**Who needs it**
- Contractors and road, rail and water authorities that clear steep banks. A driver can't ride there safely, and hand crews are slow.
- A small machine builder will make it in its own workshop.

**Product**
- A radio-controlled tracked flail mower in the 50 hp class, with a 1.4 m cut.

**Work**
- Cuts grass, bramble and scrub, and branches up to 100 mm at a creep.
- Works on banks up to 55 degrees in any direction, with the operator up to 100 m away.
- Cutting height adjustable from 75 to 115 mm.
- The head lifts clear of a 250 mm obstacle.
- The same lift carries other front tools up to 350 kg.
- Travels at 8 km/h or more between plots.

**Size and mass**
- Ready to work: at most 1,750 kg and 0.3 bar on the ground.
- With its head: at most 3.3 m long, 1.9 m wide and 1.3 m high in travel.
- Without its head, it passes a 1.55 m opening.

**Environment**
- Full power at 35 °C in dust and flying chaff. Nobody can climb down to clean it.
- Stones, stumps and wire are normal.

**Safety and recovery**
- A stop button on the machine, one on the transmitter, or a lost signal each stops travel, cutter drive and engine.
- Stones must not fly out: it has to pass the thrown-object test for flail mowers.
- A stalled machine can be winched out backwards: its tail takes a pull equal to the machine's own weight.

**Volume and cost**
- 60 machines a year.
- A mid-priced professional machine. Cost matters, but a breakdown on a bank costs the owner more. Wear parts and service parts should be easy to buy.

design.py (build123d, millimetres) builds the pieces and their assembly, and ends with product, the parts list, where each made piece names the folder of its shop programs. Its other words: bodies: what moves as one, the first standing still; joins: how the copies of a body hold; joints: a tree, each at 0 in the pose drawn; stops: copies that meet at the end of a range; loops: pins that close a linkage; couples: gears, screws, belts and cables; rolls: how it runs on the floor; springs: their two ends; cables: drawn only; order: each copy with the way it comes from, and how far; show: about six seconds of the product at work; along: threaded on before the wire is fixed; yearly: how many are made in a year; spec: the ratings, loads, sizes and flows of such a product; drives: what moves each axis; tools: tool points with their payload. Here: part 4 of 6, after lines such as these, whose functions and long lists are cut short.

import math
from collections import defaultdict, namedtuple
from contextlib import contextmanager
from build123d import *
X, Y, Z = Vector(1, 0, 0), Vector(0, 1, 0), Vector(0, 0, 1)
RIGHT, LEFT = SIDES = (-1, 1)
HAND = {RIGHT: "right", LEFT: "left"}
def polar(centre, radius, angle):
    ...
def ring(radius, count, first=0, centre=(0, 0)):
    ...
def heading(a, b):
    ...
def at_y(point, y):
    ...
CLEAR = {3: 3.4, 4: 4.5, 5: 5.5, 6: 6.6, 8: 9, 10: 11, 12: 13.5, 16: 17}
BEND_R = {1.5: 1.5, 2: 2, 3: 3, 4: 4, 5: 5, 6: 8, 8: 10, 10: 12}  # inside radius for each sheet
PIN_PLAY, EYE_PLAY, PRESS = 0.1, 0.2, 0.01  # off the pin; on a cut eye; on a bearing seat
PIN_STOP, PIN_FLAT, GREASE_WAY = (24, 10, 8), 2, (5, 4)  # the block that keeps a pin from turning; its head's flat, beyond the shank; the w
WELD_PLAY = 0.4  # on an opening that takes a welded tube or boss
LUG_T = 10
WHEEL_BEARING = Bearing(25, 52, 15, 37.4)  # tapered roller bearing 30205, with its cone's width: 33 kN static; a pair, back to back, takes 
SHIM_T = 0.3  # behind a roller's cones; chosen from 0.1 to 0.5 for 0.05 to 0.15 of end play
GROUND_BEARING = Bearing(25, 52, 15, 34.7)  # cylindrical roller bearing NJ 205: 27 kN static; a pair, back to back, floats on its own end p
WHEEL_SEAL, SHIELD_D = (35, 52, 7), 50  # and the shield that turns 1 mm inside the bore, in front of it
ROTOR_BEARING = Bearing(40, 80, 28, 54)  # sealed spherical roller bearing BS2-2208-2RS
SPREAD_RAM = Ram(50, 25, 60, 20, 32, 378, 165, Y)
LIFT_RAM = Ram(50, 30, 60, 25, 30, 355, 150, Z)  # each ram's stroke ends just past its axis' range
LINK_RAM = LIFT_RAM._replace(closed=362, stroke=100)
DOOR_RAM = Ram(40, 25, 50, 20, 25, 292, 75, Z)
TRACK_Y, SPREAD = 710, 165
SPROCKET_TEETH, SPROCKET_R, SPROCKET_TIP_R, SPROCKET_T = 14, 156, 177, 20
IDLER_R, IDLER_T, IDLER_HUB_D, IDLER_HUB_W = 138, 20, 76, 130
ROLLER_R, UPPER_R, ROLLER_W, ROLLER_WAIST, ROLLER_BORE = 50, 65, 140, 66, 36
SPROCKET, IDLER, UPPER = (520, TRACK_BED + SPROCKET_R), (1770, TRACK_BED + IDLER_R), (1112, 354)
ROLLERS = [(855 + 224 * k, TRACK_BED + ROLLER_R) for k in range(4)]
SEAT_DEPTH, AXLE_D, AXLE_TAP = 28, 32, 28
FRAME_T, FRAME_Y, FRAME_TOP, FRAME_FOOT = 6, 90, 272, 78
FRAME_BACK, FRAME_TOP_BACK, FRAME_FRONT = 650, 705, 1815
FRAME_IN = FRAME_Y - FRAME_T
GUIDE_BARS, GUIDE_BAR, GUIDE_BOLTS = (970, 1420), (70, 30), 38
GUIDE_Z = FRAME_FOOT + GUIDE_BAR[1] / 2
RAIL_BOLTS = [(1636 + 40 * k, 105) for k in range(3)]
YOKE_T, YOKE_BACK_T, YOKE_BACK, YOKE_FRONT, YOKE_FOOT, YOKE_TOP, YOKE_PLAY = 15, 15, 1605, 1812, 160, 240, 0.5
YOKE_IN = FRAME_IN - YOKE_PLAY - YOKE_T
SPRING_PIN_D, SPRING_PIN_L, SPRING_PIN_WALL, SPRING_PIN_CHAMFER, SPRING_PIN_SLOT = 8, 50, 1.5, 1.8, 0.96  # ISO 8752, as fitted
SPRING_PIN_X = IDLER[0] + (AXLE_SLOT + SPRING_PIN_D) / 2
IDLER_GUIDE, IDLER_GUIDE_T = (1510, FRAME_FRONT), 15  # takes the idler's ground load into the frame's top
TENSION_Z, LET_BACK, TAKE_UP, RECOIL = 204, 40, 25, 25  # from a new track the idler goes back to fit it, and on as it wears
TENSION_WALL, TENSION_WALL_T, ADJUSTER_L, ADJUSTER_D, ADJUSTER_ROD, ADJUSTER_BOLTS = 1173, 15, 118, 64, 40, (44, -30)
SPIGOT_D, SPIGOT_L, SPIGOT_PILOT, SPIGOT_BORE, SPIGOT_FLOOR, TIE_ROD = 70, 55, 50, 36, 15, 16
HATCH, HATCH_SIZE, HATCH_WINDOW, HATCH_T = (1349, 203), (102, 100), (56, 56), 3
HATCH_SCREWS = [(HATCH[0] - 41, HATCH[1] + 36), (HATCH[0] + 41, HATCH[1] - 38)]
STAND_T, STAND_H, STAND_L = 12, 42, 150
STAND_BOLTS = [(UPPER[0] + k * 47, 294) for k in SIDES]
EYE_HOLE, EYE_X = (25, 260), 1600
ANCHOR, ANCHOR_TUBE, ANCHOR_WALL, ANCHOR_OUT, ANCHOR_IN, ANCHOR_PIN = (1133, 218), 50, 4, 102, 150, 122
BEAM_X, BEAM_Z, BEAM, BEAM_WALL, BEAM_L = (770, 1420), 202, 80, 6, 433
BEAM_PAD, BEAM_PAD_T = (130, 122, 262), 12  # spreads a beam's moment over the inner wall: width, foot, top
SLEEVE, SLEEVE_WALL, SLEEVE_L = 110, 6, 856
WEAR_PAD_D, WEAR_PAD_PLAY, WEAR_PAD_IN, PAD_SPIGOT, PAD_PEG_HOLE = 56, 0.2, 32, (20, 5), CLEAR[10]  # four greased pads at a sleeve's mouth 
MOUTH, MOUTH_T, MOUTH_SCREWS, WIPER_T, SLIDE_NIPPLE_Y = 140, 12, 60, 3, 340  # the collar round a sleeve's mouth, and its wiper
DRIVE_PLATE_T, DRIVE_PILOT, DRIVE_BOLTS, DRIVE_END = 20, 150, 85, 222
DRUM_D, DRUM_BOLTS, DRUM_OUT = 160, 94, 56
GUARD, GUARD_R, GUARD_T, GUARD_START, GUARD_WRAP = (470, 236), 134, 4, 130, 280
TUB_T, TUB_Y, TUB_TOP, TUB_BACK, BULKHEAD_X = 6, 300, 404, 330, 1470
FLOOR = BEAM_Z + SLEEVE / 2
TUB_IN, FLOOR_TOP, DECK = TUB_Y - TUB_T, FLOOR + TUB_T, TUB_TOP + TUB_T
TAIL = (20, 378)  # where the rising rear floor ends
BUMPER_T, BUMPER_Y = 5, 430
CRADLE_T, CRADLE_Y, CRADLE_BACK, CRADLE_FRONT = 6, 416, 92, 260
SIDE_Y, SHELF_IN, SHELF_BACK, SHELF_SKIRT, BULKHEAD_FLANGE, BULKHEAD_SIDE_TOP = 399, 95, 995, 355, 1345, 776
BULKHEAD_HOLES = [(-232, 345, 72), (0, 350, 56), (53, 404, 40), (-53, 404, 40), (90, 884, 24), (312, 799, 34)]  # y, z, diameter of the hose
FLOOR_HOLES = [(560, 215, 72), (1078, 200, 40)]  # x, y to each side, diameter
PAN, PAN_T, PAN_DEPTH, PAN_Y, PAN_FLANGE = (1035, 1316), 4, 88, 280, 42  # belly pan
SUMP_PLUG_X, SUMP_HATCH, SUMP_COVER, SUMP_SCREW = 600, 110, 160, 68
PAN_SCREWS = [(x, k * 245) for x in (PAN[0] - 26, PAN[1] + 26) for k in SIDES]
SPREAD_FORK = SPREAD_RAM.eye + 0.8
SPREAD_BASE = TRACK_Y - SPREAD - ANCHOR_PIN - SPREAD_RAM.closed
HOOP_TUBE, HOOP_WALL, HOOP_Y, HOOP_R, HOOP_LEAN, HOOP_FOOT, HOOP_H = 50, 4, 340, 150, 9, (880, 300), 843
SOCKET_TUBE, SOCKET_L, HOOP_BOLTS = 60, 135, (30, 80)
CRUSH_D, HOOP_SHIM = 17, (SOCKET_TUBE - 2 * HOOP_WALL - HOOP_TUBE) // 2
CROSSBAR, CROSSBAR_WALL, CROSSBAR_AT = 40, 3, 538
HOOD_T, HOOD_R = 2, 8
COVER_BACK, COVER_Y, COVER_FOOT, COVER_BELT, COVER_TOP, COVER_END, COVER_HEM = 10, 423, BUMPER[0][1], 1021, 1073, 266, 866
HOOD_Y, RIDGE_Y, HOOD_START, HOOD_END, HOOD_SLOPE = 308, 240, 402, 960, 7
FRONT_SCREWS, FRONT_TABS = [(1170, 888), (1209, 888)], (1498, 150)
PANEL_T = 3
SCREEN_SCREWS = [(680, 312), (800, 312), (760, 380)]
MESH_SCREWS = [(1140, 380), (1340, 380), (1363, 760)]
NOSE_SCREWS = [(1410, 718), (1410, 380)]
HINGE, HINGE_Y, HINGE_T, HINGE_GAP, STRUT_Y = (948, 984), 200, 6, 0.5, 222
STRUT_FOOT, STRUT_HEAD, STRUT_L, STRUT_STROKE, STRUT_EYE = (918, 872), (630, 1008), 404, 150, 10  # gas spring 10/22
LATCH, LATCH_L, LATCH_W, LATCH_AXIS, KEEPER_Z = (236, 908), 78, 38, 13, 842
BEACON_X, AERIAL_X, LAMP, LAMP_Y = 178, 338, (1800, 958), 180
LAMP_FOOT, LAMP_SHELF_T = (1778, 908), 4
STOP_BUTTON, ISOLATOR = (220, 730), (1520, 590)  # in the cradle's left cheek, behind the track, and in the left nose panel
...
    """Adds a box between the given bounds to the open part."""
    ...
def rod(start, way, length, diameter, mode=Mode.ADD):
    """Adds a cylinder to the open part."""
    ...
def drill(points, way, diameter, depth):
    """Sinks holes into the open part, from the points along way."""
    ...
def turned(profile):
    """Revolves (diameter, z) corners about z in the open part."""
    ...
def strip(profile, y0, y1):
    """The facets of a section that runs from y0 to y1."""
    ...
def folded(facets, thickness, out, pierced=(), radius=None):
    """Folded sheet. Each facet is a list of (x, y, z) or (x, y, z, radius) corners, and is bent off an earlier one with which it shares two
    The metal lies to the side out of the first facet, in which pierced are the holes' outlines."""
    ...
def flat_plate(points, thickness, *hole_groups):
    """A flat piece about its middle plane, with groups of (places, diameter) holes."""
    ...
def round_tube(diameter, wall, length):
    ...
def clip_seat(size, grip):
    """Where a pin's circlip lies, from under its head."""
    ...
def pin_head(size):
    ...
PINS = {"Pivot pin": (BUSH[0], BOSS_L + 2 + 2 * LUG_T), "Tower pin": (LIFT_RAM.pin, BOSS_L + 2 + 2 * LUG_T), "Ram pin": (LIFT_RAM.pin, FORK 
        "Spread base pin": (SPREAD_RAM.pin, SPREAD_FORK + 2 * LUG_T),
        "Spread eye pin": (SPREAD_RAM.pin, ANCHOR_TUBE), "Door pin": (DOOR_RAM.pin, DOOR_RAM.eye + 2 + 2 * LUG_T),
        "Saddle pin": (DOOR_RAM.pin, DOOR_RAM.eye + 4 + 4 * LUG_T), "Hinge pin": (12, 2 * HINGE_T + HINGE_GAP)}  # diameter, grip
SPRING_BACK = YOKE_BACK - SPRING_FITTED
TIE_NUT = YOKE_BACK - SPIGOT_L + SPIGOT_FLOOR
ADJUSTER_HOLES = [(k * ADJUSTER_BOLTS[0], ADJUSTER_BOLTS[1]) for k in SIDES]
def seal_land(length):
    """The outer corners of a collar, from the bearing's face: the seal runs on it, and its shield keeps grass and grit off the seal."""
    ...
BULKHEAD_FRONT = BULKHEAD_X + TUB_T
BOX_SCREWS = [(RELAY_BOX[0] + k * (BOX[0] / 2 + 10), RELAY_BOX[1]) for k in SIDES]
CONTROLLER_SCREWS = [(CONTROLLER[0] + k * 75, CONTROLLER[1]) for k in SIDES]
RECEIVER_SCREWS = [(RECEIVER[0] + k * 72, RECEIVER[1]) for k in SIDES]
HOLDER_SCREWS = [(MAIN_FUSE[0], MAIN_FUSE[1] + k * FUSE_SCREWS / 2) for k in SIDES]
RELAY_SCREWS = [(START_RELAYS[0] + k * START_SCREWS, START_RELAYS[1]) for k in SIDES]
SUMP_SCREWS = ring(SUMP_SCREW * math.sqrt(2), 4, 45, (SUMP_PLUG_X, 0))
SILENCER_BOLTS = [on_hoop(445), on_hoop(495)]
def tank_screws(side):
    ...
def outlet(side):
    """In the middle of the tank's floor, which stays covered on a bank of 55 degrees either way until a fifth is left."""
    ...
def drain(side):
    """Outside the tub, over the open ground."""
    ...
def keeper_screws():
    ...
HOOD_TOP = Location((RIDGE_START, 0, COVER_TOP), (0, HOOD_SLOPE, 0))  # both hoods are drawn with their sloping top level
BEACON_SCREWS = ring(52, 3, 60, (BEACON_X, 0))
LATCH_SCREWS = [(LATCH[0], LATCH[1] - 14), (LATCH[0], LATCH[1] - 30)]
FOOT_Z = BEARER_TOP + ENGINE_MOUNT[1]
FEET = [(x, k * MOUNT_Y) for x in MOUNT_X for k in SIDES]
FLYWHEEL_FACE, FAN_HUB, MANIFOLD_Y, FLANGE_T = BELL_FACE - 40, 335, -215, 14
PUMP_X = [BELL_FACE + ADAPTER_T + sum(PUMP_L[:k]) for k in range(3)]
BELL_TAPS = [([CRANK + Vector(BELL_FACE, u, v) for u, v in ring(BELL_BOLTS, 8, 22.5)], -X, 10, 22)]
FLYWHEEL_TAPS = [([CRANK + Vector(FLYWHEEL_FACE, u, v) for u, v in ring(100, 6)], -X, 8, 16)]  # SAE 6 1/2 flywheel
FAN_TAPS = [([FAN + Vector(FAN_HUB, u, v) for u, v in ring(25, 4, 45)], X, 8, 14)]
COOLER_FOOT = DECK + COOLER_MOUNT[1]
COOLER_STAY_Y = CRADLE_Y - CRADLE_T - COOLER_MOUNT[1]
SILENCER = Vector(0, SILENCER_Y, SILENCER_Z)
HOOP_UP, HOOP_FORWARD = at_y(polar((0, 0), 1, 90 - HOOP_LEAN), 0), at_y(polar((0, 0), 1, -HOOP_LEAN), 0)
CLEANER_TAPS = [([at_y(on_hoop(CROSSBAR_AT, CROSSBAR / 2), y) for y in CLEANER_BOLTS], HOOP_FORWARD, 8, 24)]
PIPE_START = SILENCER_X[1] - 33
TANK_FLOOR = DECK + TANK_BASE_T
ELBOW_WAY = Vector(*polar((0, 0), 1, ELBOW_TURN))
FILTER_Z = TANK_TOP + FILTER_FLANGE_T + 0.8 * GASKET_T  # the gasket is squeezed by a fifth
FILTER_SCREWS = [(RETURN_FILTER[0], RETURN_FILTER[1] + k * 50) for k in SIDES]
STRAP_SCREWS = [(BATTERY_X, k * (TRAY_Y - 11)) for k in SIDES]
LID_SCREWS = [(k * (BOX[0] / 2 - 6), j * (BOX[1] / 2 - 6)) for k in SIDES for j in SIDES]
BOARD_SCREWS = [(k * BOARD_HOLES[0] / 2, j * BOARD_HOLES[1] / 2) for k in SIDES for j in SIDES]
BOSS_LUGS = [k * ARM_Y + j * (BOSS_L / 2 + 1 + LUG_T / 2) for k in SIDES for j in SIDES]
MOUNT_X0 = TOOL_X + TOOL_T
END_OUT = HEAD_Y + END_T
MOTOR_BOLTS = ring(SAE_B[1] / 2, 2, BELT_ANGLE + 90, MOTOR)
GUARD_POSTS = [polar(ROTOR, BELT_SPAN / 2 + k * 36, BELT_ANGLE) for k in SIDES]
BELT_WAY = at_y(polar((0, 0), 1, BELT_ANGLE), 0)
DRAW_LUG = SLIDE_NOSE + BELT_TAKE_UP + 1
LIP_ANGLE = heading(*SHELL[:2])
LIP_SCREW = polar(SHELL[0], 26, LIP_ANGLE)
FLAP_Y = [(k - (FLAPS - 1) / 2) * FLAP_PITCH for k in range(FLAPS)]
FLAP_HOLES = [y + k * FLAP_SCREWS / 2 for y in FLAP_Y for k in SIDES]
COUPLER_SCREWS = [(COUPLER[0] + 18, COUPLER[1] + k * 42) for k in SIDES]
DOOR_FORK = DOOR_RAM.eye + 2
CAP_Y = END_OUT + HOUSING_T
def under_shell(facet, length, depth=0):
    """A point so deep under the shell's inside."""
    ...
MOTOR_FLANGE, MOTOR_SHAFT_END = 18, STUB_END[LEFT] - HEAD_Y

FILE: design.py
def make_skid():
    return flat_plate(SKID, SKID_T, (SKID_BOLTS, CLEAR[10]), ([SKID_NOSE_BOLT], CLEAR[12]))


def make_skid_sole():
    with BuildPart() as sole:
        add(folded(strip([(SKID[0][0] + 4, SKID[0][1] - 6), (SKID[1][0] - 2, SKID[1][1]), (SKID[2][0] + 4, SKID[2][1]), (SKID[3][0] + 8, SKID[3][1])], -SOLE_W / 2, SOLE_W / 2), SOLE_T, -Z))
    return sole.part


def make_skid_rib():
    length = math.dist(*SKID_RIB)
    return flat_plate([(0, 0), (length, 0), (length, 6), (30, 34, 10), (0, 34)], SKID_T)


def make_ground_tube():
    return round_tube(GROUND_D, GROUND_WALL, 2 * GROUND_Y)


def make_ground_hub():
    """z runs outward; its face is flush with the tube's end."""
    plug, seat = GROUND_D - 2 * GROUND_WALL - WELD_PLAY, GROUND_BEARING.outside - PRESS
    with BuildPart() as hub:
        turned([(ROLLER_BORE, -GROUND_HUB_L), (plug - 2, -GROUND_HUB_L), (plug, 1 - GROUND_HUB_L), (plug, 0), (seat + 2, 0), (seat, -1), (seat, -SEAT_DEPTH), (ROLLER_BORE, -SEAT_DEPTH)])
    return hub.part


def make_ground_stub():
    """z runs inward from the bracket's face."""
    shoulder, journal = HEAD_Y - LUG_T - GROUND_Y + SEAT_DEPTH - GROUND_BEARING.width, GROUND_BEARING.bore + PRESS
    with BuildPart() as stub:
        turned([(0, 0), *[(d, shoulder - z) for d, z in reversed(seal_land(shoulder))], (journal, shoulder), (journal, shoulder + 19), (journal - 2, shoulder + 20), (0, shoulder + 20)])
        drill([(0, 0, 0)], Z, 12, AXLE_TAP - 2)
    return stub.part


def make_roller_bracket():
    settings = [(x, z + k * BRACKET_STEP) for x, z in BRACKET_BOLTS for k in (-1, 0, 1, 2)]
    back, front, top, (x, z) = BRACKET_BOLTS[0][0] - 18, SKID[0][0] - 2, settings[-1][1] + 18, GROUND_ROLLER
    return flat_plate([(x - 32, BRACKET_FOOT, 28), (front, BRACKET_FOOT, 6), (front, top, 10), (back, top, 10), (back, z + 90, 20), (x - 32, z + 22, 28)], LUG_T, (settings + [GROUND_ROLLER], CLEAR[12]))


def make_hose_coupler():
    """Flat-face multi-coupler for the rotor's hoses; z runs outward from the mount's cheek, x forward."""
    with BuildPart() as coupler:
        block((0, 44), (-54, 54), (0, 8), 2)
        block((0, 44), (-30, 30), (0, 74), 4)
        for v, z in ((-14, 32), (14, 32), (0, 58)):
            rod((2, v, z), -X, 46, 26)
        drill([(x - COUPLER[0], z - COUPLER[1], 0) for x, z in COUPLER_SCREWS], Z, CLEAR[8], 8)
    return coupler.part


# ================================================================ order of assembly: where each copy goes, on which body, and how it is joined
places, bodies, joins, steps, fasteners = defaultdict(list), defaultdict(list, chassis=[]), [], [[]], {}
HERE = Location()
FAR = 2500


def copy(piece, place, body, **joined):
    places[piece].append(place)
    name = f"{piece}-{len(places[piece])}"
    bodies[body].append(name)
    joins.extend([name, other, how] for how, others in joined.items() for other in ([others] if isinstance(others, str) else others))
    return name


def put(names, way=None, travel=FAR, then=(), **words):
    """They come from way, over travel; then are the further moves of a way in that turns corners."""
    way_in = {"path": [list(move) for move in (way * travel, *then)]} if then else {"from": list(way), "travel": travel} if way else {}
    steps[-1].append({"put": names, **way_in, **words})


def fit(piece, place, body, way=None, travel=FAR, then=(), **joined):
    name = copy(piece, place, body, **joined)
    put([name], way, travel, then)
    return name


@contextmanager
def aside(name, way, travel=FAR, then=()):
    """What is fitted inside is built as a group, and then put in as one."""
    steps.append([])
    yield
    group = steps.pop()
    steps[-1].append({"group": name, "steps": group})
    put([f"@{name}"], way, travel, then)


def screws(kind, size, length, points, way, body, then=()):
    """Heads bear at the points and stand toward way. Every screw in a tapped hole goes in with medium thread lock, which isn't drawn"""
    piece = f"{kind} M{size}x{length}"
    fasteners[piece] = f"{dict(Bolt='ISO4017', Cap='ISO4762', Button='ISO7380')[kind.split()[0]]} M{size}x{length}"
    names = [copy(piece, facing(p, way), body) for p in points]
    put(names, way, length + (4 if then else 15), then)
    return names


def locknuts(size, points, way, body, travel=20, then=()):
    put([copy(f"Locknut M{size}", facing(p, way), body) for p in points], way, travel, then)


def circlip(size, point, way, body, shaft, then=()):
    return fit(f"Circlip {size}", facing(Vector(point) + way * 0.05, way), body, way, 12 if then else 20, then, snap=shaft)


def pinned(piece, middle, way, body, then=(), flat=None):
    """flat: the way that a greased pin's flat looks."""
    size, grip = PINS[piece]
    pin = fit(piece, facing(middle + way * (grip / 2), way, flat), body, way, grip + 25, then)
    circlip(size, middle + way * (grip / 2 - clip_seat(size, grip)), -way, body, pin, then)
    if flat:
        fit("Grease nipple", facing(middle + way * (grip / 2 + pin_head(size)[1]), way), body, way, 15)
    return pin


def pin_stop(piece, middle, way, flat, body, plate):
    size, grip = PINS[piece]
    fit("Pin stop", facing(middle + way * (grip + PIN_STOP[2]) / 2 + flat * (size / 2 + PIN_FLAT + EYE_PLAY), way, flat), body, way, 20, weld=plate)


def bearing(piece, place, way, inner_body, outer_body, shaft=(), seat=(), travel=40):
    rings = [copy(f"{piece} inner ring", place, inner_body, press=shaft), copy(f"{piece} outer ring", place, outer_body, press=seat)]
    put(rings, way, travel)
    return rings


def strut(parts, closed, foot, head, body, rod_body, way, up=None):
    """A ram or gas spring between two pins."""
    along = (head - foot).normalized()
    place = facing(foot, up or along.cross(Y), along)
    names = [copy(parts[0], place, body), copy(parts[1], place * Pos((head - foot).length - closed), rod_body)]
    put(names, way)
    return names


def sealed_bearing(piece, face, way, carrier, body, seat, shaft=()):
    """Presses a bearing, by both rings, and then its seal into a wheel's face; the wheel is packed with grease for life."""
    inner = bearing(piece, facing(face - way * SEAT_DEPTH, way), way, carrier, body, shaft, seat, 60)[0]
    fit("Wheel seal", facing(face - way * (SEAT_DEPTH - WHEEL_BEARING.width - 1 - WHEEL_SEAL[2]), -way), body, way, 60, press=seat)
    return inner


def wheel_bearings(shell, middle, width, body, carrier, collar, shaft, **collar_joined):
    for k in SIDES:
        sealed_bearing("Wheel bearing", middle + Y * k * (width / 2), Y * k, carrier, body, shell, shaft)
    for k in SIDES:
        fit(collar, facing(middle + Y * k * (width / 2 - SEAT_DEPTH + WHEEL_BEARING.width), Y * k), carrier, Y * k, 60, **collar_joined)


def mouth(x, side, half):
    """(point, way out) on the four sides of a sleeve's mouth, at its pads."""
    return [(at_y((x, BEAM_Z), side * (SLEEVE_L / 2 - MOUTH_T - WEAR_PAD_D / 2)) + way * half, way) for way in (X, Z, -X, -Z)]

def weld_chassis():
    body = "chassis"
    tub = fit("Tub", HERE, body)
    for x in BEAM_X:
        sleeve = fit("Sleeve", upright(0, (x, BEAM_Z)), body, -Z, weld=tub)
        for k in SIDES:
            fit("Sleeve collar", upright(k * (SLEEVE_L - MOUTH_T) / 2, (x, BEAM_Z)), body, Y * k, weld=sleeve)
    for k in SIDES:
        fit("Spread lug", across(ANCHOR[0] + k * (SPREAD_FORK + LUG_T) / 2, 0, FLOOR), body, -Z, weld=tub)
    slope = heading((TUB_BACK, FLOOR_TOP), TAIL)
    floor = fit("Rear floor", facing(at_y(polar((TUB_BACK, FLOOR_TOP), TUB_T / 2, slope + 90), 0), at_y(polar((0, 0), 1, slope - 90), 0), at_y(polar((0, 0), 1, slope), 0)), body, -Z, weld=tub)
    for x in MOUNT_X:
        for k in SIDES:
            fit("Engine bearer", Location((x, 0, 0), (0, 0, 90 - 90 * k)), body, Z, weld=tub)
    bumper = fit("Bumper", HERE, body, -X, weld=tub)
    for k in SIDES:
        fit("Bumper cap", upright(k * (BUMPER_Y + BUMPER_T / 2)), body, Y * k, weld=bumper)
    fit("Tow eye", upright(0), body, -Z, weld=[bumper, floor])
    fit("Cooler cradle", HERE, body, Z, weld=tub)
    bulkhead = fit("Bulkhead", HERE, body, X, weld=tub)
    for k in SIDES:
        fit(f"Shelf {HAND[k]}", HERE, body, Y * k, weld=[tub, bulkhead] + ["Shelf right-1"] * (k == LEFT))
        pad = fit("Hoop pad", upright(k * (TUB_Y + HOOP_Y - SOCKET_TUBE / 2) / 2, HOOP_FOOT, -HOOP_LEAN), body, Y * k, weld=tub)
        fit("Hoop socket", facing(at_y(HOOP_FOOT, k * HOOP_Y), HOOP_UP, HOOP_FORWARD), body, Y * k, weld=pad)
        fit("Hood tab", on_hood(FRONT_TABS[0], k * FRONT_TABS[1]) * Pos(0, 0, -TUB_T / 2), body, Z, weld=bulkhead)
    for k in SIDES:
        for j in SIDES:
            with aside(f"{HAND[k]} arm, {HAND[j]} tower", X):
                tower = fit("Lift tower", upright(k * ARM_Y + j * (BOSS_L / 2 + 1 + LUG_T / 2)), body, weld=bulkhead)
                fit("Tower boss", facing(at_y(LIFT_BASE, k * ARM_Y + j * FORK / 2), Y * j), body, -Y * j, weld=tower)
                if j == k:
                    pin_stop("Pivot pin", at_y(LIFT_PIVOT, k * ARM_Y), Y * k, Z, body, tower)
                    pin_stop("Tower pin", at_y(LIFT_BASE, k * ARM_Y), Y * k, -Z, body, tower)


def on_hood(x, y):
    return Location((x, y, ridge(x)), (0, HOOD_SLOPE, 0))


def track_unit(side):
    hand, out = HAND[side], Y * side
    body, y0 = f"{hand} track", side * TRACK_Y
    at = lambda point, outward=0: at_y(point, y0 + side * outward)
    frame = fit(f"Track frame {hand}", Pos(0, y0), body)
    wall = fit("Inner wall", Pos(0, y0 - side * (FRAME_Y - FRAME_T / 2)), body, -out, weld=frame)
    fit("Drive plate", upright(y0 - side * (FRAME_IN - DRIVE_PLATE_T / 2), SPROCKET), body, -X, weld=wall)
    fit("Tension wall", across(TENSION_WALL - TENSION_WALL_T / 2, y0, TENSION_Z), body, -Z, weld=[frame, wall])
    fit("Ram anchor", facing(at(ANCHOR, ANCHOR_OUT), -out, X), body, out, weld=[frame, wall])
    beams = []
    for x in BEAM_X:
        pad = fit("Beam pad", upright(y0 - side * (FRAME_Y + BEAM_PAD_T / 2), (x, 0)), body, -out, weld=wall)
        beams.append(fit("Slide beam", facing(at((x, BEAM_Z), -FRAME_Y - BEAM_PAD_T), -out, X), body, -out, weld=pad))
    for k in SIDES:
        fit("Idler guide", upright(y0 + k * (FRAME_IN - BEND_R[FRAME_T] - IDLER_GUIDE_T / 2)), body, -Z, weld=frame)
        fit("Roller stand", upright(y0 + k * (FRAME_IN - STAND_T / 2), (UPPER[0], FRAME_TOP)), body, Z, weld=frame)
    fit("Lashing eye", facing(at((EYE_X, 0), FRAME_Y), X * side, out), body, out, weld=frame)
    fit("Lashing eye", facing(at((FRAME_BACK - LUG_T / 2, -6), FRAME_IN), X * side, out), body, -X, weld=frame)

    for k in SIDES:
        fit("Idler rail", upright(y0 + side * k * (FRAME_IN - LUG_T / 2)), body, X)
        screws("Bolt", 10, 16, [at(p, k * FRAME_Y) for p in RAIL_BOLTS], out * k, body)
    with aside(f"{hand} tensioner and idler", X):
        place, adjuster, yoke, idler = facing(at((TENSION_WALL, TENSION_Z)), X, -Z * side), f"{hand} adjuster", f"{hand} yoke", f"{hand} idler"
        put([copy("Adjuster barrel", place, body), copy("Adjuster piston", place, adjuster)])
        fit("Recoil spring", across(SPRING_BACK, y0, TENSION_Z), body, X)
        with aside(yoke, X):
            back = fit("Yoke back", across(YOKE_BACK + YOKE_BACK_T / 2, y0), yoke)
            fit("Spring spigot", facing(at((YOKE_BACK, TENSION_Z)), -X), yoke, -X, weld=back)
            legs = {k: fit("Yoke leg", upright(y0 + k * (YOKE_IN + YOKE_T / 2)), yoke, Y * k, weld=back) for k in SIDES}
        locknuts(TIE_ROD, [at((TIE_NUT, TENSION_Z))], X, adjuster, FAR)  # run on while a press holds the spring
        with aside(idler, X):
            hub = fit("Idler hub", upright(y0, IDLER), idler)
            fit("Idler disc", upright(y0, IDLER), idler, out, weld=hub)
            axle = fit("Idler axle", upright(y0, IDLER), yoke, out)  # it stands on the press's anvil, whose depth centres it in the hub
            fit("Bearing spacer", upright(y0 + IDLER_HUB_W / 2 - SEAT_DEPTH, IDLER), yoke, out)
            wheel_bearings(hub, at(IDLER), IDLER_HUB_W, idler, yoke, "Idler collar", axle, press=axle)
        for k in SIDES:  # each pin's slit looks away from the axle
            fit("Spring pin", facing((SPRING_PIN_X, y0 + k * (YOKE_IN + YOKE_T / 2), IDLER[1] + SPRING_PIN_L / 2), Z, Y), yoke, Z, YOKE_TOP - YOKE_FOOT, press=legs[k])
    screws("Bolt", 10, 25, [(TENSION_WALL - TENSION_WALL_T, y0 + y, TENSION_Z + z) for y, z in ADJUSTER_HOLES], -X, body)

    for x in GUIDE_BARS:
        fit("Guide bar", Pos(at((x, GUIDE_Z))), body, -Z)
    for k in SIDES:
        screws("Bolt", 10, 20, [at((x + j * GUIDE_BOLTS / 2, GUIDE_Z), k * FRAME_Y) for x in GUIDE_BARS for j in SIDES], out * k, body)
        fit("Roller cheek", upright(y0 + side * k * (FRAME_Y - FRAME_T / 2), UPPER), body, out * k)
        screws("Bolt", 12, 20, [at(p, k * FRAME_Y) for p in STAND_BOLTS], out * k, body)
    for number, centre in enumerate(ROLLERS + [UPPER], 1):
        roller = f"{hand} roller {number}"
        with aside(roller, Z if centre == UPPER else -Z):
            shell = fit("Upper roller" if centre == UPPER else "Bottom roller", upright(y0, centre), roller)
            axle = fit("Roller axle", upright(y0, centre), body, out)
            for k in SIDES:
                fit("Shim", facing(at(centre, k * (ROLLER_W / 2 - SEAT_DEPTH - SHIM_T)), out * k), body, out * k, 60)
            wheel_bearings(shell, at(centre), ROLLER_W, roller, body, "Axle collar", axle)
    for k in SIDES:
        screws("Bolt", 12, 25, [at(p, k * FRAME_Y) for p in ROLLERS + [UPPER]], out * k, body)
    fit("Grease hatch", upright(y0 + side * (FRAME_Y + HATCH_T / 2), HATCH), body, out)
    screws("Bolt", 6, 10, [at(p, FRAME_Y + HATCH_T) for p in HATCH_SCREWS], out, body)

    place, sprocket = facing(at(SPROCKET), -out, X), f"{hand} sprocket"
    put([copy("Track motor", place, body), copy("Track drum", place, sprocket)], out)
    screws("Cap screw", 10, 35, [at(p, -FRAME_IN) for p in ring(DRIVE_BOLTS, 8, 22.5, SPROCKET)], -out, body)
    fit("Sprocket", upright(y0, SPROCKET), sprocket, out, DRUM_OUT + 16, [-X * FAR])
    screws("Cap screw", 10, 35, [at(p, SPROCKET_T / 2) for p in ring(DRUM_BOLTS, 8, 22.5, SPROCKET)], out, sprocket)
    put([copy("Rubber track", upright(y0), body)], in_place="wound")  # a closed band, levered on with the idler let back
    with aside(f"{hand} motor guard", -out):
        shell = fit("Motor guard", facing(at(GUARD, -GUARD_START), -out, X), body)
        fit("Guard disc", upright(y0 - side * (DRIVE_END + GUARD_T / 2), GUARD), body, -out, weld=shell)
    screws("Button screw", 10, 16, [at(p, -DRIVE_END - GUARD_T) for p in ring(34, 3, 0, SPROCKET)], -out, body)
    for x, beam in zip(BEAM_X, beams):  # wiper and mouth pads ride into the sleeve on the beam
        fit("Wiper plate", upright(side * (SLEEVE_L / 2 + 1.5 * WIPER_T), (x, BEAM_Z)), "chassis", -out)
        fit("Wiper", upright(side * (SLEEVE_L / 2 + WIPER_T / 2), (x, BEAM_Z)), "chassis", -out)
        for point, way in mouth(x, side, SLEEVE / 2 - SLEEVE_WALL):
            fit("Mouth pad", facing(point, -way), "chassis", way, 20)
            fit("End pad", facing(at((x, BEAM_Z), WEAR_PAD_IN - FRAME_Y - BEAM_PAD_T - BEAM_L) + way * (BEAM / 2), way), body, way, 20, press=beam)


def grommets():
    for y, z, bore in BULKHEAD_HOLES:
        fit(f"Grommet {bore}", across(BULKHEAD_FRONT, y, z), "chassis", X, 20, snap="Bulkhead-1")
    for x, y, bore in FLOOR_HOLES:
        for k in SIDES:
            fit(f"Grommet {bore}", facing((x, k * y, FLOOR), -Z), "chassis", -Z, 20, snap="Tub-1")


def undercarriage():
    for side in SIDES:
        base, eye = at_y(ANCHOR, side * SPREAD_BASE), at_y(ANCHOR, side * (TRACK_Y - ANCHOR_PIN))
        strut(("Spread ram barrel", "Spread ram rod"), SPREAD_RAM.closed, base, eye, "chassis", f"{HAND[side]} track", -Z, Z * side)
        pinned("Spread base pin", base, -X, "chassis")
        with aside(f"{HAND[side]} track unit", Y * side):
            track_unit(side)
        pinned("Spread eye pin", eye, -X, f"{HAND[side]} track")
        for (first, way), (second, _) in zip(*(mouth(x, side, SLEEVE / 2) for x in BEAM_X)):
            screws("Button screw", 10, 12, [first, second], way, "chassis")
        screws("Bolt", 6, 16, [at_y(p, side * (SLEEVE_L / 2 + 2 * WIPER_T)) for x in BEAM_X for p in ring(MOUTH_SCREWS * math.sqrt(2), 4, 45, (x, BEAM_Z))], Y * side, "chassis")
        put([copy("Grease nipple", Pos(x, side * SLIDE_NIPPLE_Y, FLOOR), "chassis") for x in BEAM_X], Z, 15)


def tanks_and_valves():
    body = "chassis"
    fit("Valve block", HERE, body, Z)
    screws("Bolt", 8, 20, [(x, y, FLOOR) for x, y in VALVE_SCREWS], -Z, body)
    fit("Belly pan", HERE, body, -Z)
    fit("Sump cover", Pos(SUMP_PLUG_X, 0, FLOOR), body, -Z)
    screws("Bolt", 6, 12, [(x, y, FLOOR - PAN_T) for x, y in PAN_SCREWS + SUMP_SCREWS], -Z, body)
    fit("Start relays", facing(at_y(START_RELAYS, TUB_IN), -Y, X), body, Z)
    screws("Button screw", 6, 10, [at_y(p, TUB_IN - 5) for p in RELAY_SCREWS], -Y, body)
    for side, kind in ((RIGHT, "Fuel"), (LEFT, "Oil")):
        with aside(f"{kind.lower()} tank", Z):
            shell = fit(f"{kind} tank shell", HERE, body)
            wall = fit(f"{kind} tank wall", HERE, body, -Z, weld=shell)
            base = fit(f"{kind} tank base", Pos(0, 0, DECK + TANK_BASE_T / 2), body, -Z, weld=[shell, wall])
            ports = [("Suction elbow" if side == LEFT else "Fuel hose tail", Vector(*outlet(side), DECK), -Z, base), ("Drain plug", Vector(*drain(side), DECK), -Z, base),
                     (f"{kind} hose tail", at_y(RETURN, side * TANK_Y[0]), -Y * side, shell), ("Level sender", Vector(SENDER[0], side * SENDER[1], TANK_TOP), Z, shell)]
            for fitting, point, way, plate in ports:
                fit("Suction socket" if fitting == "Suction elbow" else "Tank socket", facing(point, way), body, way, weld=plate)
            fit("Filler neck", Pos(FILLER[0], side * FILLER[1], TANK_TOP), body, Z, weld=shell)
            if side == LEFT:
                fit("Filter flange", Pos(*RETURN_FILTER, TANK_TOP + FILTER_FLANGE_T / 2), body, Z, weld=shell)
                fit("Filter gasket", Pos(*RETURN_FILTER, TANK_TOP + FILTER_FLANGE_T + GASKET_T / 2), body, Z)
                fit("Return filter", Pos(*RETURN_FILTER, FILTER_Z), body, Z)
                screws("Bolt", 6, 16, [(x, y, FILTER_Z + 8) for x, y in FILTER_SCREWS], Z, body)
            for fitting, point, way, _ in ports:
                socket, turn = (SUCTION_PORT, ELBOW_WAY) if fitting == "Suction elbow" else (SMALL_PORT, X)
                fit(fitting, facing(point + way * socket.length, way, turn), body, way)
        *inner, outer = [(x, y, TANK_FLOOR) for x, y in tank_screws(side)]
        screws("Bolt", 6, 12, inner, Z, body, [-Y * side * 50, Z * FAR])
        screws("Bolt", 6, 12, [outer], Z, body)


def power_pack():
    body = "chassis"
    put([copy("Engine mount", Pos(x, y, BEARER_TOP), body) for x, y in FEET], Z)
    for x, k in zip(MOUNT_X, (1, -1)):
        locknuts(12, [(x, j * MOUNT_Y, BEARER_TOP - BEARER_T) for j in SIDES], -Z, body, 36, [X * k * 90, Z * FAR])
    with aside("engine and pumps", Z):
        put([copy(piece, HERE, on) for piece, on in (("Engine block", body), ("Crankshaft", "crankshaft"), ("Fan spindle", "fan"), ("Alternator", body),
                                                     ("Alternator rotor", "alternator"), ("Injection pump", body), ("Fuel filter", body))] + [copy("Fan guard", across(FAN_HUB + 4, 0, FAN_Z), body)])
        put([copy("Fan belt", across(FAN_BELT_X), body)], in_place="wound")  # endless, put on with the alternator swung in
        fit("Fan", across(FAN_HUB, 0, FAN_Z), "fan", -X)
        screws("Cap screw", 8, 20, [p - X * 8 for p in FAN_TAPS[0][0]], -X, "fan")
        fit("Coupling", across(FLYWHEEL_FACE, 0, CRANK_Z), "crankshaft", X)
        screws("Cap screw", 8, 20, [p + X * 8 for p in FLYWHEEL_TAPS[0][0]], X, "crankshaft")
        fit("Pump adapter", across(BELL_FACE, 0, CRANK_Z), body, X)
        screws("Bolt", 10, 30, [p + X * ADAPTER_T for p in BELL_TAPS[0][0]], X, body)
        put([copy("Travel pump", across(PUMP_X[0], 0, CRANK_Z), body), copy("Pump shaft", across(PUMP_X[0], 0, CRANK_Z), "crankshaft")], X)
        screws("Cap screw", 12, 30, [(PUMP_X[0] + FLANGE_T, k * SAE_B[1] / 2, CRANK_Z) for k in SIDES], X, body)
        fit("Tool pump", across(PUMP_X[1], 0, CRANK_Z), body, X)
        screws("Cap screw", 12, 30, [(PUMP_X[1] + FLANGE_T, 0, CRANK_Z + k * SAE_B[1] / 2) for k in SIDES], X, body)
        fit("Gear pump", across(PUMP_X[2], 0, CRANK_Z), body, X)
        screws("Cap screw", 10, 25, [(PUMP_X[2] + FLANGE_T, k * SAE_A[1] / 2, CRANK_Z) for k in SIDES], X, body)
    for k in SIDES:
        screws("Bolt", 12, 25, [(x, k * MOUNT_Y, FOOT_Z + FOOT_T) for x in MOUNT_X], Z, body, [Y * k * 150, Z * FAR])
    with aside("cooler", Z, 4, [-X * 32, Z * FAR]):
        fit("Cooler", HERE, body)
        fit("Fan shroud", HERE, body, X)
        for k in SIDES:
            screws("Button screw", 6, 12, [at_y(p, k * (COOLER_Y + SHROUD_T)) for p in SHROUD_SCREWS], Y * k, body)
            fit("Cooler mount", facing((COOLER_FEET[0], k * COOLER_FEET[1], COOLER_FOOT), -Z), body, -Z)
            fit("Cooler mount", facing(at_y(COOLER_STAYS, k * COOLER_STAY_Y), Y * k), body, Y * k)
    screws("Button screw", 10, 16, [(COOLER_FEET[0], k * COOLER_FEET[1], TUB_TOP) for k in SIDES], -Z, body)
    for k in SIDES:
        screws("Button screw", 10, 16, [at_y(COOLER_STAYS, k * CRADLE_Y)], Y * k, body)
    with aside("baffle", Z):
        baffle = fit("Cooler baffle", across(COOLER_X[0]), body)
        fit("Baffle seal", across(COOLER_X[0] - BAFFLE_T), body, -X, glue=baffle)
    screws("Button screw", 6, 12, [(COOLER_X[0] - BAFFLE_T, y, z) for y, z in BAFFLE_SCREWS], -X, body)


def electrics():
    body = "chassis"
    on_bulkhead = lambda y, z, off=0: facing((BULKHEAD_X - off, y, z), -X, -Y)
    fit("Battery tray", HERE, body, Z)
    screws("Bolt", 6, 12, [(BULKHEAD_FRONT, y, z) for y, z in TRAY_SCREWS], X, body)
    fit("Battery", Pos(BATTERY_X, 0, TRAY_Z), body, Z)
    with aside("battery strap", Z):
        strap = fit("Battery strap", Location((BATTERY_X, 0, TRAY_Z), (0, 0, 90)), body)
        fit("Strap pad", Pos(BATTERY_X, 0, TRAY_Z + STRAP_H - STRAP_PAD / 2), body, -Z, glue=strap)
    screws("Bolt", 6, 10, [(x, y, TRAY_Z + STRAP_T) for x, y in STRAP_SCREWS], Z, body)
    fit("Main fuse", across(BULKHEAD_FRONT, *MAIN_FUSE), body, X)
    screws("Button screw", 6, 12, [(BULKHEAD_FRONT + 5, y, z) for y, z in HOLDER_SCREWS], X, body)
    fit("Controller", on_bulkhead(*CONTROLLER), body, -X, 20, [Z * FAR])
    fit("Receiver", on_bulkhead(*RECEIVER), body, Z)
    with aside("relay box", -X, 20, [Z * FAR]):
        fit("Relay box", on_bulkhead(*RELAY_BOX), body)
        fit("Relay board", on_bulkhead(*RELAY_BOX, BOX_POST), body, -X)
        screws("Button screw", 3, 8, [(on_bulkhead(*RELAY_BOX, BOX_POST + BOARD_T) * Pos(p)).position for p in BOARD_SCREWS], -X, body)
        fit("Relay lid", on_bulkhead(*RELAY_BOX, BOX[2]), body, -X)
        screws("Button screw", 4, 12, [(on_bulkhead(*RELAY_BOX, BOX[2] + 3) * Pos(p)).position for p in LID_SCREWS], -X, body)
    screws("Button screw", 6, 12, [(BULKHEAD_X - 5, y, z) for y, z in BOX_SCREWS + CONTROLLER_SCREWS + RECEIVER_SCREWS], -X, body)


def hoop_and_exhaust():
    body = "chassis"
    points = [at_y(on_hoop(length), k * HOOP_Y) for length in HOOP_BOLTS for k in SIDES]
    with aside("hoop", HOOP_UP):
        hoop = fit("Hoop", facing(at_y(HOOP_FOOT, 0), HOOP_UP, HOOP_FORWARD), body)
        put([copy("Crush sleeve", upright(HOOP_TUBE / 2 - HOOP_Y, p), body, weld=hoop) for p in SILENCER_BOLTS], -Y, 80)
        put([copy("Crush sleeve", facing(p - HOOP_FORWARD * (HOOP_TUBE / 2), HOOP_FORWARD), body, weld=hoop) for p in points], HOOP_FORWARD, 80)
        bar = fit("Crossbar", upright(0, on_hoop(CROSSBAR_AT), -HOOP_LEAN), body, X, weld=hoop)
        for k in SIDES:
            post = fit("Hinge post", upright(k * HINGE_Y), body, -X + Z, 150, weld=bar)
            fit("Post stud", facing(at_y(STRUT_FOOT, k * (HINGE_Y + HINGE_T / 2)), Y * k), body, Y * k, 30, weld=post)
            fit("Hood arm", upright(k * (HOOD_Y - HINGE_T / 2)), body, X, weld=bar)
        fit("Air cleaner", HERE, body, X)
        screws("Bolt", 8, 60, [p - HOOP_FORWARD * CROSSBAR for p in CLEANER_TAPS[0][0]], -HOOP_FORWARD, body)
    put([copy("Hoop shim", facing(at_y(on_hoop(0, j * (HOOP_TUBE + HOOP_SHIM) / 2), k * HOOP_Y), HOOP_FORWARD, Y), body) for k in SIDES for j in SIDES], HOOP_UP, SOCKET_L + 10)
    screws("Bolt", 10, 75, [p + HOOP_FORWARD * (SOCKET_TUBE / 2) for p in points], HOOP_FORWARD, body)
    locknuts(10, [p - HOOP_FORWARD * (SOCKET_TUBE / 2) for p in points], -HOOP_FORWARD, body, 30)
    with aside("exhaust", -Y):
        silencer = fit("Silencer", HERE, body)
        fit("Tailpipe", facing(SILENCER + X * PIPE_START, X, Vector(0, *polar((0, 0), 1, 180 + PIPE_DIP))), body, X, weld=silencer)
        with aside("heat shield", -X):
            shield = fit("Heat shield", across(SHIELD_X[0], SILENCER_Y, SILENCER_Z), body)
            fit("Shield cap", across(SHIELD_X[0], SILENCER_Y, SILENCER_Z), body, -X, weld=shield)
        for k in SIDES:
            screws("Button screw", 6, 12, [SILENCER + Vector(x, 0, k * SHIELD_R) for x in SHIELD_SCREWS], Z * k, body)
    screws("Bolt", 10, 65, [at_y(p, HOOP_TUBE / 2 - HOOP_Y) for p in SILENCER_BOLTS], Y, body, [Y * 20, X * 100, Z * FAR])


def lift():
    body = "lift frame"
    with aside("lift frame", X):
        tube = fit("Cross tube", upright(ARM_Y + BOSS_L / 2, CROSS_TUBE_AT), body)
        lugs = [fit("Link lug", upright(k * (FORK + LUG_T) / 2), body, Z, weld=tube) for k in SIDES]
        pin_stop("Ram pin", at_y(LINK_BASE, 0), -Y, -Z, body, lugs[0])
        bosses = []
        for k in SIDES:
            inner = fit("Lift arm", upright(k * (ARM_Y - (FORK + LUG_T) / 2)), body, Y * k, weld=tube)
            pair = [fit("Arm boss", upright(k * ARM_Y + BOSS_L / 2, p), body, Y * k, weld=inner) for p in (LIFT_PIVOT, TOOL_PIVOT)]
            outer = fit("Lift arm", upright(k * (ARM_Y + (FORK + LUG_T) / 2)), body, Y * k, weld=[tube, *pair])
            pin_stop("Ram pin", at_y(LIFT_EYE, k * ARM_Y), Y * k, -Z, body, outer)
            bosses += [(boss, at_y(p, k * ARM_Y)) for boss, p in zip(pair, (LIFT_PIVOT, TOOL_PIVOT))]
        for boss, middle in bosses:
            for k in SIDES:
                fit("Bush", facing(middle + Y * k * (BOSS_L / 2 - BUSH[2] - 1), Y * k), body, Y * k, 45, press=boss)
    for k in SIDES:
        pinned("Pivot pin", at_y(LIFT_PIVOT, k * ARM_Y), Y * k, "chassis", flat=Z)
        strut(("Lift ram barrel", "Lift ram rod"), LIFT_RAM.closed, at_y(LIFT_BASE, k * ARM_Y), at_y(LIFT_EYE, k * ARM_Y), f"{HAND[k]} lift barrel", f"{HAND[k]} lift rod", X + Z)
        pinned("Tower pin", at_y(LIFT_BASE, k * ARM_Y), Y * k, "chassis", flat=-Z)
        pinned("Ram pin", at_y(LIFT_EYE, k * ARM_Y), Y * k, body, flat=-Z)


def hammer_stations():
    """Each hammer's y and its angle round the rotor. A set of four is two opposite pairs, and the seven sets are spread evenly round, so that forces and couples cancel."""
    sets = HAMMERS // len(HAMMER_ROWS)
    return [((k - (HAMMERS - 1) / 2) * HAMMER_PITCH, FIRST_HAMMER + HAMMER_ROWS[k % 4] + k // 4 * 360 / sets) for k in range(HAMMERS)]


def rotor():
    tube = fit("Rotor tube", upright(ROTOR_Y, ROTOR), "rotor")
    for k, piece in ((RIGHT, "Idle stub"), (LEFT, "Drive stub")):
        fit(piece, facing(at_y(ROTOR, k * PLUG_Y), Y * k, X), "rotor", Y * k, weld=tube)
    half, stations = HAMMER_BUSH[2] / 2, hammer_stations()
    for y, angle in stations:  # the weldment is then straightened, its journals are ground, and it is balanced to G6.3 by small welded weights, which aren't drawn
        put([copy("Hammer lug", upright(y + k * (half + HAMMER_LUG_T / 2), ROTOR, angle), "rotor", weld=tube) for k in SIDES], at_y(polar((0, 0), 1, angle), 0))
    for n, (y, angle) in enumerate(stations, 1):
        outward, pivot, end = at_y(polar((0, 0), 1, angle), 0), polar(ROTOR, HAMMER_R, angle), -math.copysign(1, y)  # the bolts draw out toward the middle
        with aside(f"hammer {n}", outward):
            fit("Hammer", upright(y, pivot, angle), f"hammer {n}")
            fit("Hammer bush", upright(y + half, pivot), "rotor", Y, 50)
        screws("Bolt", 16, 80, [at_y(pivot, y + end * (half + HAMMER_LUG_T))], Y * end, "rotor", [outward * FAR])
        locknuts(16, [at_y(pivot, y - end * (half + HAMMER_LUG_T))], -Y * end, "rotor", 25, [outward * FAR])

def head():
    body = "head"
    shell = fit("Head shell", HERE, body)
    tube = fit("Torque tube", upright(HEAD_Y, under_shell(1, TORQUE_AT, TORQUE_TUBE / 2), heading(*SHELL[1:3])), body, -Z, weld=shell)
    put([copy("Shell rib", upright(k * CHEEK_Y), body, weld=[shell, tube]) for k in SIDES], X, 60)
    fit("Roof lip", Pos(0, 0, SHELL[-1][1] - SHELL_T / 2), body, X, weld=shell)
    ends = {k: fit(f"End plate {HAND[k]}", upright(k * (HEAD_Y + END_T / 2)), body, Y * k, weld=[shell, tube]) for k in SIDES}
    on_belt_line = lambda length: at_y(MOTOR, END_OUT + SLIDE_T / 2) + BELT_WAY * length
    fit("Draw lug", facing(on_belt_line(DRAW_LUG + LUG_T / 2), BELT_WAY, Y.cross(BELT_WAY)), body, Y, weld=ends[LEFT])
    guard = fit("Guard ring", upright(-END_OUT, ROTOR), body, -Y, weld=ends[RIGHT])
    for angle in RIB_ANGLES:
        outward = at_y(polar((0, 0), 1, angle), 0)
        fit("Guard rib", facing(at_y(polar(ROTOR, RING_D / 2, angle), -END_OUT), outward.cross(-Y), outward), body, -Y, weld=[ends[RIGHT], guard])
    cheeks = [fit("Mount cheek", upright(k * CHEEK_Y), body, Z - X, weld=shell) for k in SIDES]
    for k in SIDES:
        fit("Door ram lug", upright(k * (DOOR_FORK + LUG_T) / 2), body, Z, weld=shell)
        fit("Door saddle", upright(k * (DOOR_FORK / 2 + 1.5 * LUG_T + 1)), body, Z, weld=shell)
    fit("Mount plate", across(MOUNT_X0 + MOUNT_T / 2), body, -X, weld=cheeks)

    inward, up = at_y(polar((0, 0), 1, LIP_ANGLE - 90), 0), at_y(polar((0, 0), 1, LIP_ANGLE), 0)
    on_lip = lambda depth, y=0: at_y(LIP_SCREW, y) + inward * (SHELL_T + depth)
    fit("Rear flap", facing(on_lip(FLAP_T / 2), inward, up.cross(inward)), body, -Z)
    fit("Rear strip", facing(on_lip(FLAP_T + STRIP[1] / 2), inward, up.cross(inward)), body, -Z)
    screws("Button screw", 8, 25, [on_lip(-SHELL_T, y) for y in REAR_FLAP_SCREWS], -inward, body)
    locknuts(8, [on_lip(FLAP_T + STRIP[1], y) for y in REAR_FLAP_SCREWS], inward, body)

    with aside("rotor", -Z):
        rotor()
    for k in SIDES:
        out, at = Y * k, lambda y: at_y(ROTOR, k * y)
        stub = "Idle stub-1" if k == RIGHT else "Drive stub-1"
        housing = fit("Bearing housing", facing(at(END_OUT), out, X), body, out)
        fit("Shaft seal", facing(at(SEAT_Y - SEAL[2]), out), body, out, press=housing)
        if k == LEFT:
            fit("Locating ring", facing(at(SEAT_Y + FLOAT / 2), out), body, out)
        bearing("Rotor bearing", facing(at(BEARING_Y), out), out, "rotor", body, stub, travel=FAR)
        if k == RIGHT:
            fit("End washer", facing(at(BEARING_Y + ROTOR_BEARING.width + WASHER_T / 2), out), "rotor", out)
            screws("Bolt", 12, 25, [at(BEARING_Y + ROTOR_BEARING.width + WASHER_T)], out, "rotor")
            fit("Closed cap", facing(at(CAP_Y), out, X), body, out)
            fit("Grease nipple", facing(at(CAP_Y + CAP_T), out), body, out)
        else:
            fit("Pulley spacer", facing(at(BEARING_Y + ROTOR_BEARING.width), out), "rotor", out)
            with aside("open cap", out):
                cap = fit("Open cap", facing(at(CAP_Y), out, X), body)
                fit("Shaft seal", facing(at(CAP_Y + 2), -out), body, -out, press=cap)
        screws("Bolt", 10, 30, [at_y(p, k * (CAP_Y + CAP_T)) for p in ring(HOUSING_BOLTS, 4, 45, ROTOR)], out, body)

    place = facing(at_y(MOTOR, HEAD_Y), Y, BELT_WAY)
    put([copy("Rotor motor", place, body), copy("Rotor motor shaft", place, "rotor motor")], -Y, 130)
    fit("Motor slide", facing(on_belt_line(0), Y, BELT_WAY), body, Y)
    for p in MOTOR_BOLTS:
        screws("Bolt", 12, 40, [at_y(p, HEAD_Y - MOTOR_FLANGE)], -Y, body, [(Z if p[1] > MOTOR[1] else -X) * FAR])
    screws("Cap screw", 8, 45, [on_belt_line(DRAW_LUG + LUG_T)], BELT_WAY, body)
    fit("Key", facing(at_y(ROTOR, PULLEY_Y + PULLEY_W / 2) + X * ((ROTOR_BEARING.bore + PRESS) / 2 - KEY_DEPTH), X, Y), "rotor", X)
    for centre, on, keyway in ((ROTOR, "rotor", 0), (MOTOR, "rotor motor", BELT_ANGLE)):
        fit("Pulley", facing(at_y(centre, PULLEY_Y), Y, at_y(polar((0, 0), 1, keyway), 0)), on, Y)
        fit("End washer", facing(at_y(centre, PULLEY_Y + PULLEY_W + WASHER_T / 2), Y), on, Y)
        screws("Bolt", 12, 25, [at_y(centre, PULLEY_Y + PULLEY_W + WASHER_T)], Y, on)
    put([copy("Rotor belt", upright(PULLEY_Y + PULLEY_W / 2 + k * GROOVE_PITCH, ROTOR, BELT_ANGLE), body) for k in (-1, 0, 1)], in_place="wound")  # endless belts, put on with the motor slid in
    with aside("belt guard", Y):
        lid = fit("Belt guard lid", upright(END_OUT + BELT_GUARD_H + BELT_GUARD_T / 2, ROTOR, BELT_ANGLE), body)
        for p in GUARD_POSTS:
            fit("Guard post", upright(END_OUT + BELT_GUARD_H, p), body, -Y, weld=lid)
        half = fit("Belt guard rim", upright(END_OUT + BELT_GUARD_H, ROTOR, BELT_ANGLE), body, -Y, weld=lid)
        fit("Belt guard rim", upright(END_OUT + BELT_GUARD_H, polar(ROTOR, GUARD_SPAN, BELT_ANGLE), BELT_ANGLE + 180), body, -Y, weld=[lid, half])
    screws("Bolt", 8, 130, [at_y(p, END_OUT + BELT_GUARD_H + BELT_GUARD_T) for p in GUARD_POSTS], Y, body)

    with aside("ground roller", -Z):
        tube = fit("Ground tube", upright(GROUND_Y, GROUND_ROLLER), "ground roller")
        hubs = {k: fit("Ground hub", facing(at_y(GROUND_ROLLER, k * GROUND_Y), Y * k), "ground roller", Y * k, weld=tube) for k in SIDES}
        for k in SIDES:
            inner = sealed_bearing("Ground bearing", at_y(GROUND_ROLLER, k * GROUND_Y), Y * k, body, "ground roller", hubs[k])
            fit("Ground stub", facing(at_y(GROUND_ROLLER, k * (HEAD_Y - LUG_T)), -Y * k), body, Y * k, press=inner)
            fit("Roller bracket", upright(k * (HEAD_Y - LUG_T / 2)), body, Y * k)
            screws("Bolt", 12, 25, [at_y(GROUND_ROLLER, k * HEAD_Y)], Y * k, body)
    for k in SIDES:
        screws("Bolt", 12, 20, [at_y(p, k * (HEAD_Y - LUG_T)) for p in BRACKET_BOLTS], -Y * k, body, [X * 12, -Z * FAR])
        with aside(f"{HAND[k]} skid", -Z):
            skid = fit("Skid", upright(k * (HEAD_Y - SKID_T / 2)), body)
            fit("Skid sole", Pos(0, k * (HEAD_Y - SKID_T / 2)), body, -Z, weld=skid)
            along = at_y(polar((0, 0), 1, heading(*SKID_RIB)), 0)
            fit("Skid rib", facing(at_y(SKID_RIB[0], k * HEAD_Y), along.cross(Y * k), along), body, Y * k, weld=skid)
            screws("Bolt", 12, 30, [at_y(SKID_NOSE_BOLT, k * HEAD_Y)], Y * k, body)
            locknuts(12, [at_y(SKID_NOSE_BOLT, k * (HEAD_Y - SKID_T))], -Y * k, body, 25)
            if k == LEFT:
                fit("Slot filler", upright(HEAD_Y + END_T / 2, ROTOR), body, Y, weld=skid)
        screws("Button screw", 10, 20, [at_y(p, k * (HEAD_Y - SKID_T)) for p in SKID_BOLTS], -Y * k, body, [-Z * 60, -Y * k * 30, -Z * FAR])

    with aside("door", X):
        door = fit("Door", HERE, "door")
        for k in SIDES:
            fit("Door ear", upright(k * (DOOR_Y - DOOR_EAR_T / 2)), "door", Z, weld=door)
            fit("Door lever", upright(k * (DOOR_FORK + LUG_T) / 2), "door", Z, weld=door)
        put([copy("Front flap", across(APRON[-1][0] + FLAP_T / 2, y, FLAP_SCREW_Z), "door") for y in FLAP_Y], X)
        fit("Front strip", across(APRON[-1][0] + FLAP_T + STRIP[1] / 2, 0, FLAP_SCREW_Z), "door", X)
        screws("Button screw", 8, 25, [(APRON[-1][0] + FLAP_T + STRIP[1], y, FLAP_SCREW_Z) for y in FLAP_HOLES], X, "door")
        locknuts(8, [(APRON[-1][0] - DOOR_T, y, FLAP_SCREW_Z) for y in FLAP_HOLES], -X, "door")
    for k in SIDES:
        fit("Door sleeve", facing(at_y(DOOR_HINGE, k * DOOR_Y), Y * k), "door", Y * k)
        screws("Bolt", 12, 25, [at_y(DOOR_HINGE, k * (END_OUT + 0.5))], Y * k, "door")
    pinned("Saddle pin", at_y(DOOR_HINGE, 0), -Y, body)
    strut(("Door ram barrel", "Door ram rod"), DOOR_RAM.closed, at_y(DOOR_BASE, 0), at_y(DOOR_LEVER, 0), "door barrel", "door rod", Z)
    for point, on in ((DOOR_BASE, body), (DOOR_LEVER, "door")):
        pinned("Door pin", at_y(point, 0), -Y, on)
    fit("Cheek grommet", facing(at_y(CHEEK_WAY, CHEEK_Y + LUG_T / 2), Y), body, Y, 20, snap=cheeks[1])
    fit("Hose coupler", upright(-CHEEK_Y - LUG_T / 2, COUPLER), body, -Y)
    screws("Bolt", 8, 16, [at_y(p, -CHEEK_Y - LUG_T / 2 - 8) for p in COUPLER_SCREWS], -Y, body)
    with aside("tool plate", -X):
        plate = fit("Tool plate", across(TOOL_X + TOOL_T / 2), body)
        lugs = [fit("Tool lug", upright(y), body, -X, weld=plate) for y in BOSS_LUGS]
        for k, outer in zip(SIDES, (lugs[0], lugs[-1])):
            pin_stop("Pivot pin", at_y(TOOL_PIVOT, k * ARM_Y), Y * k, X, body, outer)
        lugs = [fit("Top lug", upright(k * (FORK + LUG_T) / 2), body, -X, weld=plate) for k in SIDES]
        pin_stop("Ram pin", at_y(LINK_EYE, 0), -Y, X, body, lugs[0])
    screws("Bolt", 16, 30, [(TOOL_X, y, z) for y, z in TOOL_BOLTS], -X, body)


def couple_head():
    with aside("flail head", X):
        head()
    for k in SIDES:
        pinned("Pivot pin", at_y(TOOL_PIVOT, k * ARM_Y), Y * k, "head", flat=X)
    strut(("Link ram barrel", "Link ram rod"), LINK_RAM.closed, at_y(LINK_BASE, 0), at_y(LINK_EYE, 0), "top link barrel", "top link rod", Z)
    for point, on, flat in ((LINK_BASE, "lift frame", -Z), (LINK_EYE, "head", X)):
        pinned("Ram pin", at_y(point, 0), -Y, on, flat=flat)


def covers():
    body = "chassis"
    for k in SIDES:
        fit(f"Mesh panel {HAND[k]}", HERE, body, Y * k, 60)
        screws("Bolt", 6, 10, [at_y(p, k * (SIDE_Y + PANEL_T)) for p in MESH_SCREWS], Y * k, body)
        fit(f"Nose panel {HAND[k]}", upright(k * (SIDE_Y + PANEL_T / 2)), body, Y * k, 60, [Z * FAR])
        screws("Bolt", 6, 10, [at_y(p, k * (SIDE_Y + PANEL_T)) for p in NOSE_SCREWS], Y * k, body)
        fit("Latch keeper", facing((LATCH[0], k * CRADLE_Y, KEEPER_Z), Y * k, -X * k), body, Y * k)
        screws("Button screw", 5, 12, [at_y(p, k * (CRADLE_Y - CRADLE_T)) for p in keeper_screws()], -Y * k, body)
        fit(f"Side screen {HAND[k]}", HERE, body, Y * k, 60, [Z * 200, Y * k * FAR])
        screws("Button screw", 6, 10, [at_y(p, k * (TUB_Y + PANEL_T)) for p in SCREEN_SCREWS], Y * k, body)
    for piece, point, face, wall in (("Stop button", STOP_BUTTON, CRADLE_Y, CRADLE_T), ("Isolator", ISOLATOR, SIDE_Y + PANEL_T, PANEL_T)):
        fit(piece, facing(at_y(point, face), Y, X), body, Y)
        fit("Switch nut", facing(at_y(point, face - wall), -Y), body, -Y, 50, [Z * FAR])

    with aside("engine cover", Z):
        back = fit("Cover back", HERE, "hood")
        walls = [fit(f"Cover side {HAND[k]}", HERE, "hood", Y * k, weld=back) for k in SIDES]
        corners = [fit(f"Cover corner {HAND[k]}", HERE, "hood", Y * k + X, weld=[back, wall]) for k, wall in zip(SIDES, walls)]
        hood = fit("Engine hood", HOOD_TOP, "hood", X, weld=[back, *corners])
        for k in SIDES:
            rib = fit("Hood rib", upright(k * (HINGE_Y + HINGE_T + HINGE_GAP)), "hood", -Z, weld=hood)
            fit("Rib stud", facing(at_y(STRUT_HEAD, k * (HINGE_Y + 1.5 * HINGE_T + HINGE_GAP)), Y * k), "hood", Y * k, 20, weld=rib)
        put([copy(piece, Pos(BEACON_X, 0, COVER_TOP + HOOD_T), "hood") for piece in ("Beacon base", "Beacon lens")], Z)
        screws("Button screw", 5, 12, [(x, y, COVER_TOP) for x, y in BEACON_SCREWS], -Z, "hood")
        fit("Aerial", Pos(AERIAL_X, 0, COVER_TOP + HOOD_T), "hood", Z)
        fit("Aerial nut", facing((AERIAL_X, 0, COVER_TOP), -Z), "hood", -Z)
    for k in SIDES:
        pinned("Hinge pin", at_y(HINGE, k * (HINGE_Y + (HINGE_T + HINGE_GAP) / 2)), -Y * k, "chassis", [X * FAR])
        along = (at_y(STRUT_FOOT, 0) - at_y(STRUT_HEAD, 0)).normalized()
        place = facing(at_y(STRUT_HEAD, k * STRUT_Y), along.cross(Y), along)
        put([copy("Gas spring tube", place, f"{HAND[k]} gas tube"), copy("Gas spring rod", place * Pos(math.dist(STRUT_FOOT, STRUT_HEAD) - STRUT_L + STRUT_STROKE), f"{HAND[k]} gas rod")],
            Y * k, 18, [X * 70, Vector(280, 0, -30), X * 90, Z * FAR])
        for point, on, stud, way_in in ((STRUT_FOOT, "chassis", "Post stud", [X * 150, Z * FAR]), (STRUT_HEAD, "hood", "Rib stud", [-Z * 60, X * 450, Z * FAR])):
            circlip(8, at_y(point, k * (STRUT_Y - STRUT_EYE / 2 + clip_seat(8, STRUT_EYE))), Y * k, on, f"{stud}-{SIDES.index(k) + 1}", way_in)
        place = facing(at_y(LATCH, k * (COVER_Y + HOOD_T)), Y * k, -X * k)
        put([copy("Latch base", place, "hood"), copy("Latch paddle", place, f"{HAND[k]} latch")], Y * k)
        screws("Button screw", 5, 8, [at_y(p, k * COVER_Y) for p in LATCH_SCREWS], -Y * k, "hood")

    with aside("front hood", X):
        hood = fit("Front hood", HOOD_TOP, body)
        wings = [fit(f"Shoulder {HAND[k]}", HERE, body, Y * k, weld=hood) for k in SIDES]
        front = fit("Hood nose", HERE, body, X, weld=[hood, *wings])
        fit("Lamp shelf", Pos(LAMP_FOOT[0], 0, LAMP_FOOT[1] - LAMP_SHELF_T / 2), body, X, weld=front)
        put([copy("Work lamp", Pos(at_y(LAMP_FOOT, k * LAMP_Y)), body) for k in SIDES], Z)
        screws("Bolt", 8, 16, [at_y(LAMP_FOOT, k * LAMP_Y) - Z * LAMP_SHELF_T for k in SIDES], -Z, body)
    for k in SIDES:
        screws("Button screw", 6, 10, [at_y(p, k * (HOOD_Y + HOOD_T)) for p in FRONT_SCREWS], Y * k, body)
    screws("Button screw", 6, 10, [(on_hood(FRONT_TABS[0], k * FRONT_TABS[1]) * Pos(0, 0, HOOD_T)).position for k in SIDES], at_y(polar((0, 0), 1, 90 - HOOD_SLOPE), 0), body)
    put([copy("Filler cap", Pos(FILLER[0], k * FILLER[1], FILLER_TOP), body) for k in SIDES], Z)


for stage in (weld_chassis, grommets, undercarriage, tanks_and_valves, power_pack, electrics, hoop_and_exhaust, lift, couple_head, covers):
    stage()


# ================================================================ pieces, axes and wiring
S235, S355, SHEET, C45 = "mild steel S235", "structural steel S355", "steel DC01", "steel C45"
ORANGE, GREY, BLACK, ZINC, BRIGHT = "#ee5410 paint", "#444c5a paint", "black paint", "zinc steel", "bright steel"
MADE = {
    (S235, GREY): ["Tub", "Rear floor", "Belly pan", "Bulkhead", "Shelf right", "Shelf left", "Cooler cradle", "Bumper", "Bumper cap", "Engine bearer", "Hoop pad", "Crush sleeve", "Crossbar",
                   "Hinge post", "Post stud", "Hood arm", "Hood tab", "Side screen right", "Side screen left", "Mesh panel right", "Mesh panel left", "Nose panel right", "Nose panel left",
                   "Track frame right", "Track frame left", "Grease hatch", "Inner wall", "Guide bar", "Yoke leg", "Motor guard", "Guard disc", "Fuel tank shell", "Fuel tank base", "Oil tank shell",
                   "Oil tank base", "Fuel tank wall", "Oil tank wall", "Tank socket", "Suction socket", "Filter flange", "Battery tray", "Pump adapter", "Door", "Door ear", "Skid sole",
                   "Sump cover", "Pin stop"],
    (S355, GREY): ["Sleeve", "Spread lug", "Tow eye", "Lift tower", "Tower boss", "Hoop", "Hoop socket", "Yoke back", "Beam pad", "Drive plate",
                   "Slide beam", "Ram anchor", "Tension wall", "Roller stand", "Roller cheek", "Lashing eye", "Idler rail",
                   "Lift arm", "Cross tube", "Arm boss", "Link lug", "Tool plate", "Tool lug", "Top lug", "Door lever", "Skid", "Skid rib", "Ground tube", "Ground hub", "Roller bracket",
                   "Idler guide", "Spring spigot", "Sleeve collar", "Slot filler", "Motor slide"],
    (S355, BLACK): ["Idler hub", "Idler disc", "Rotor tube", "Idle stub", "Drive stub", "Hammer lug"],
    (SHEET, ORANGE): ["Cover back", "Cover side right", "Cover side left", "Cover corner right", "Cover corner left", "Engine hood", "Front hood", "Shoulder right", "Shoulder left", "Hood nose", "Belt guard rim", "Belt guard lid"],
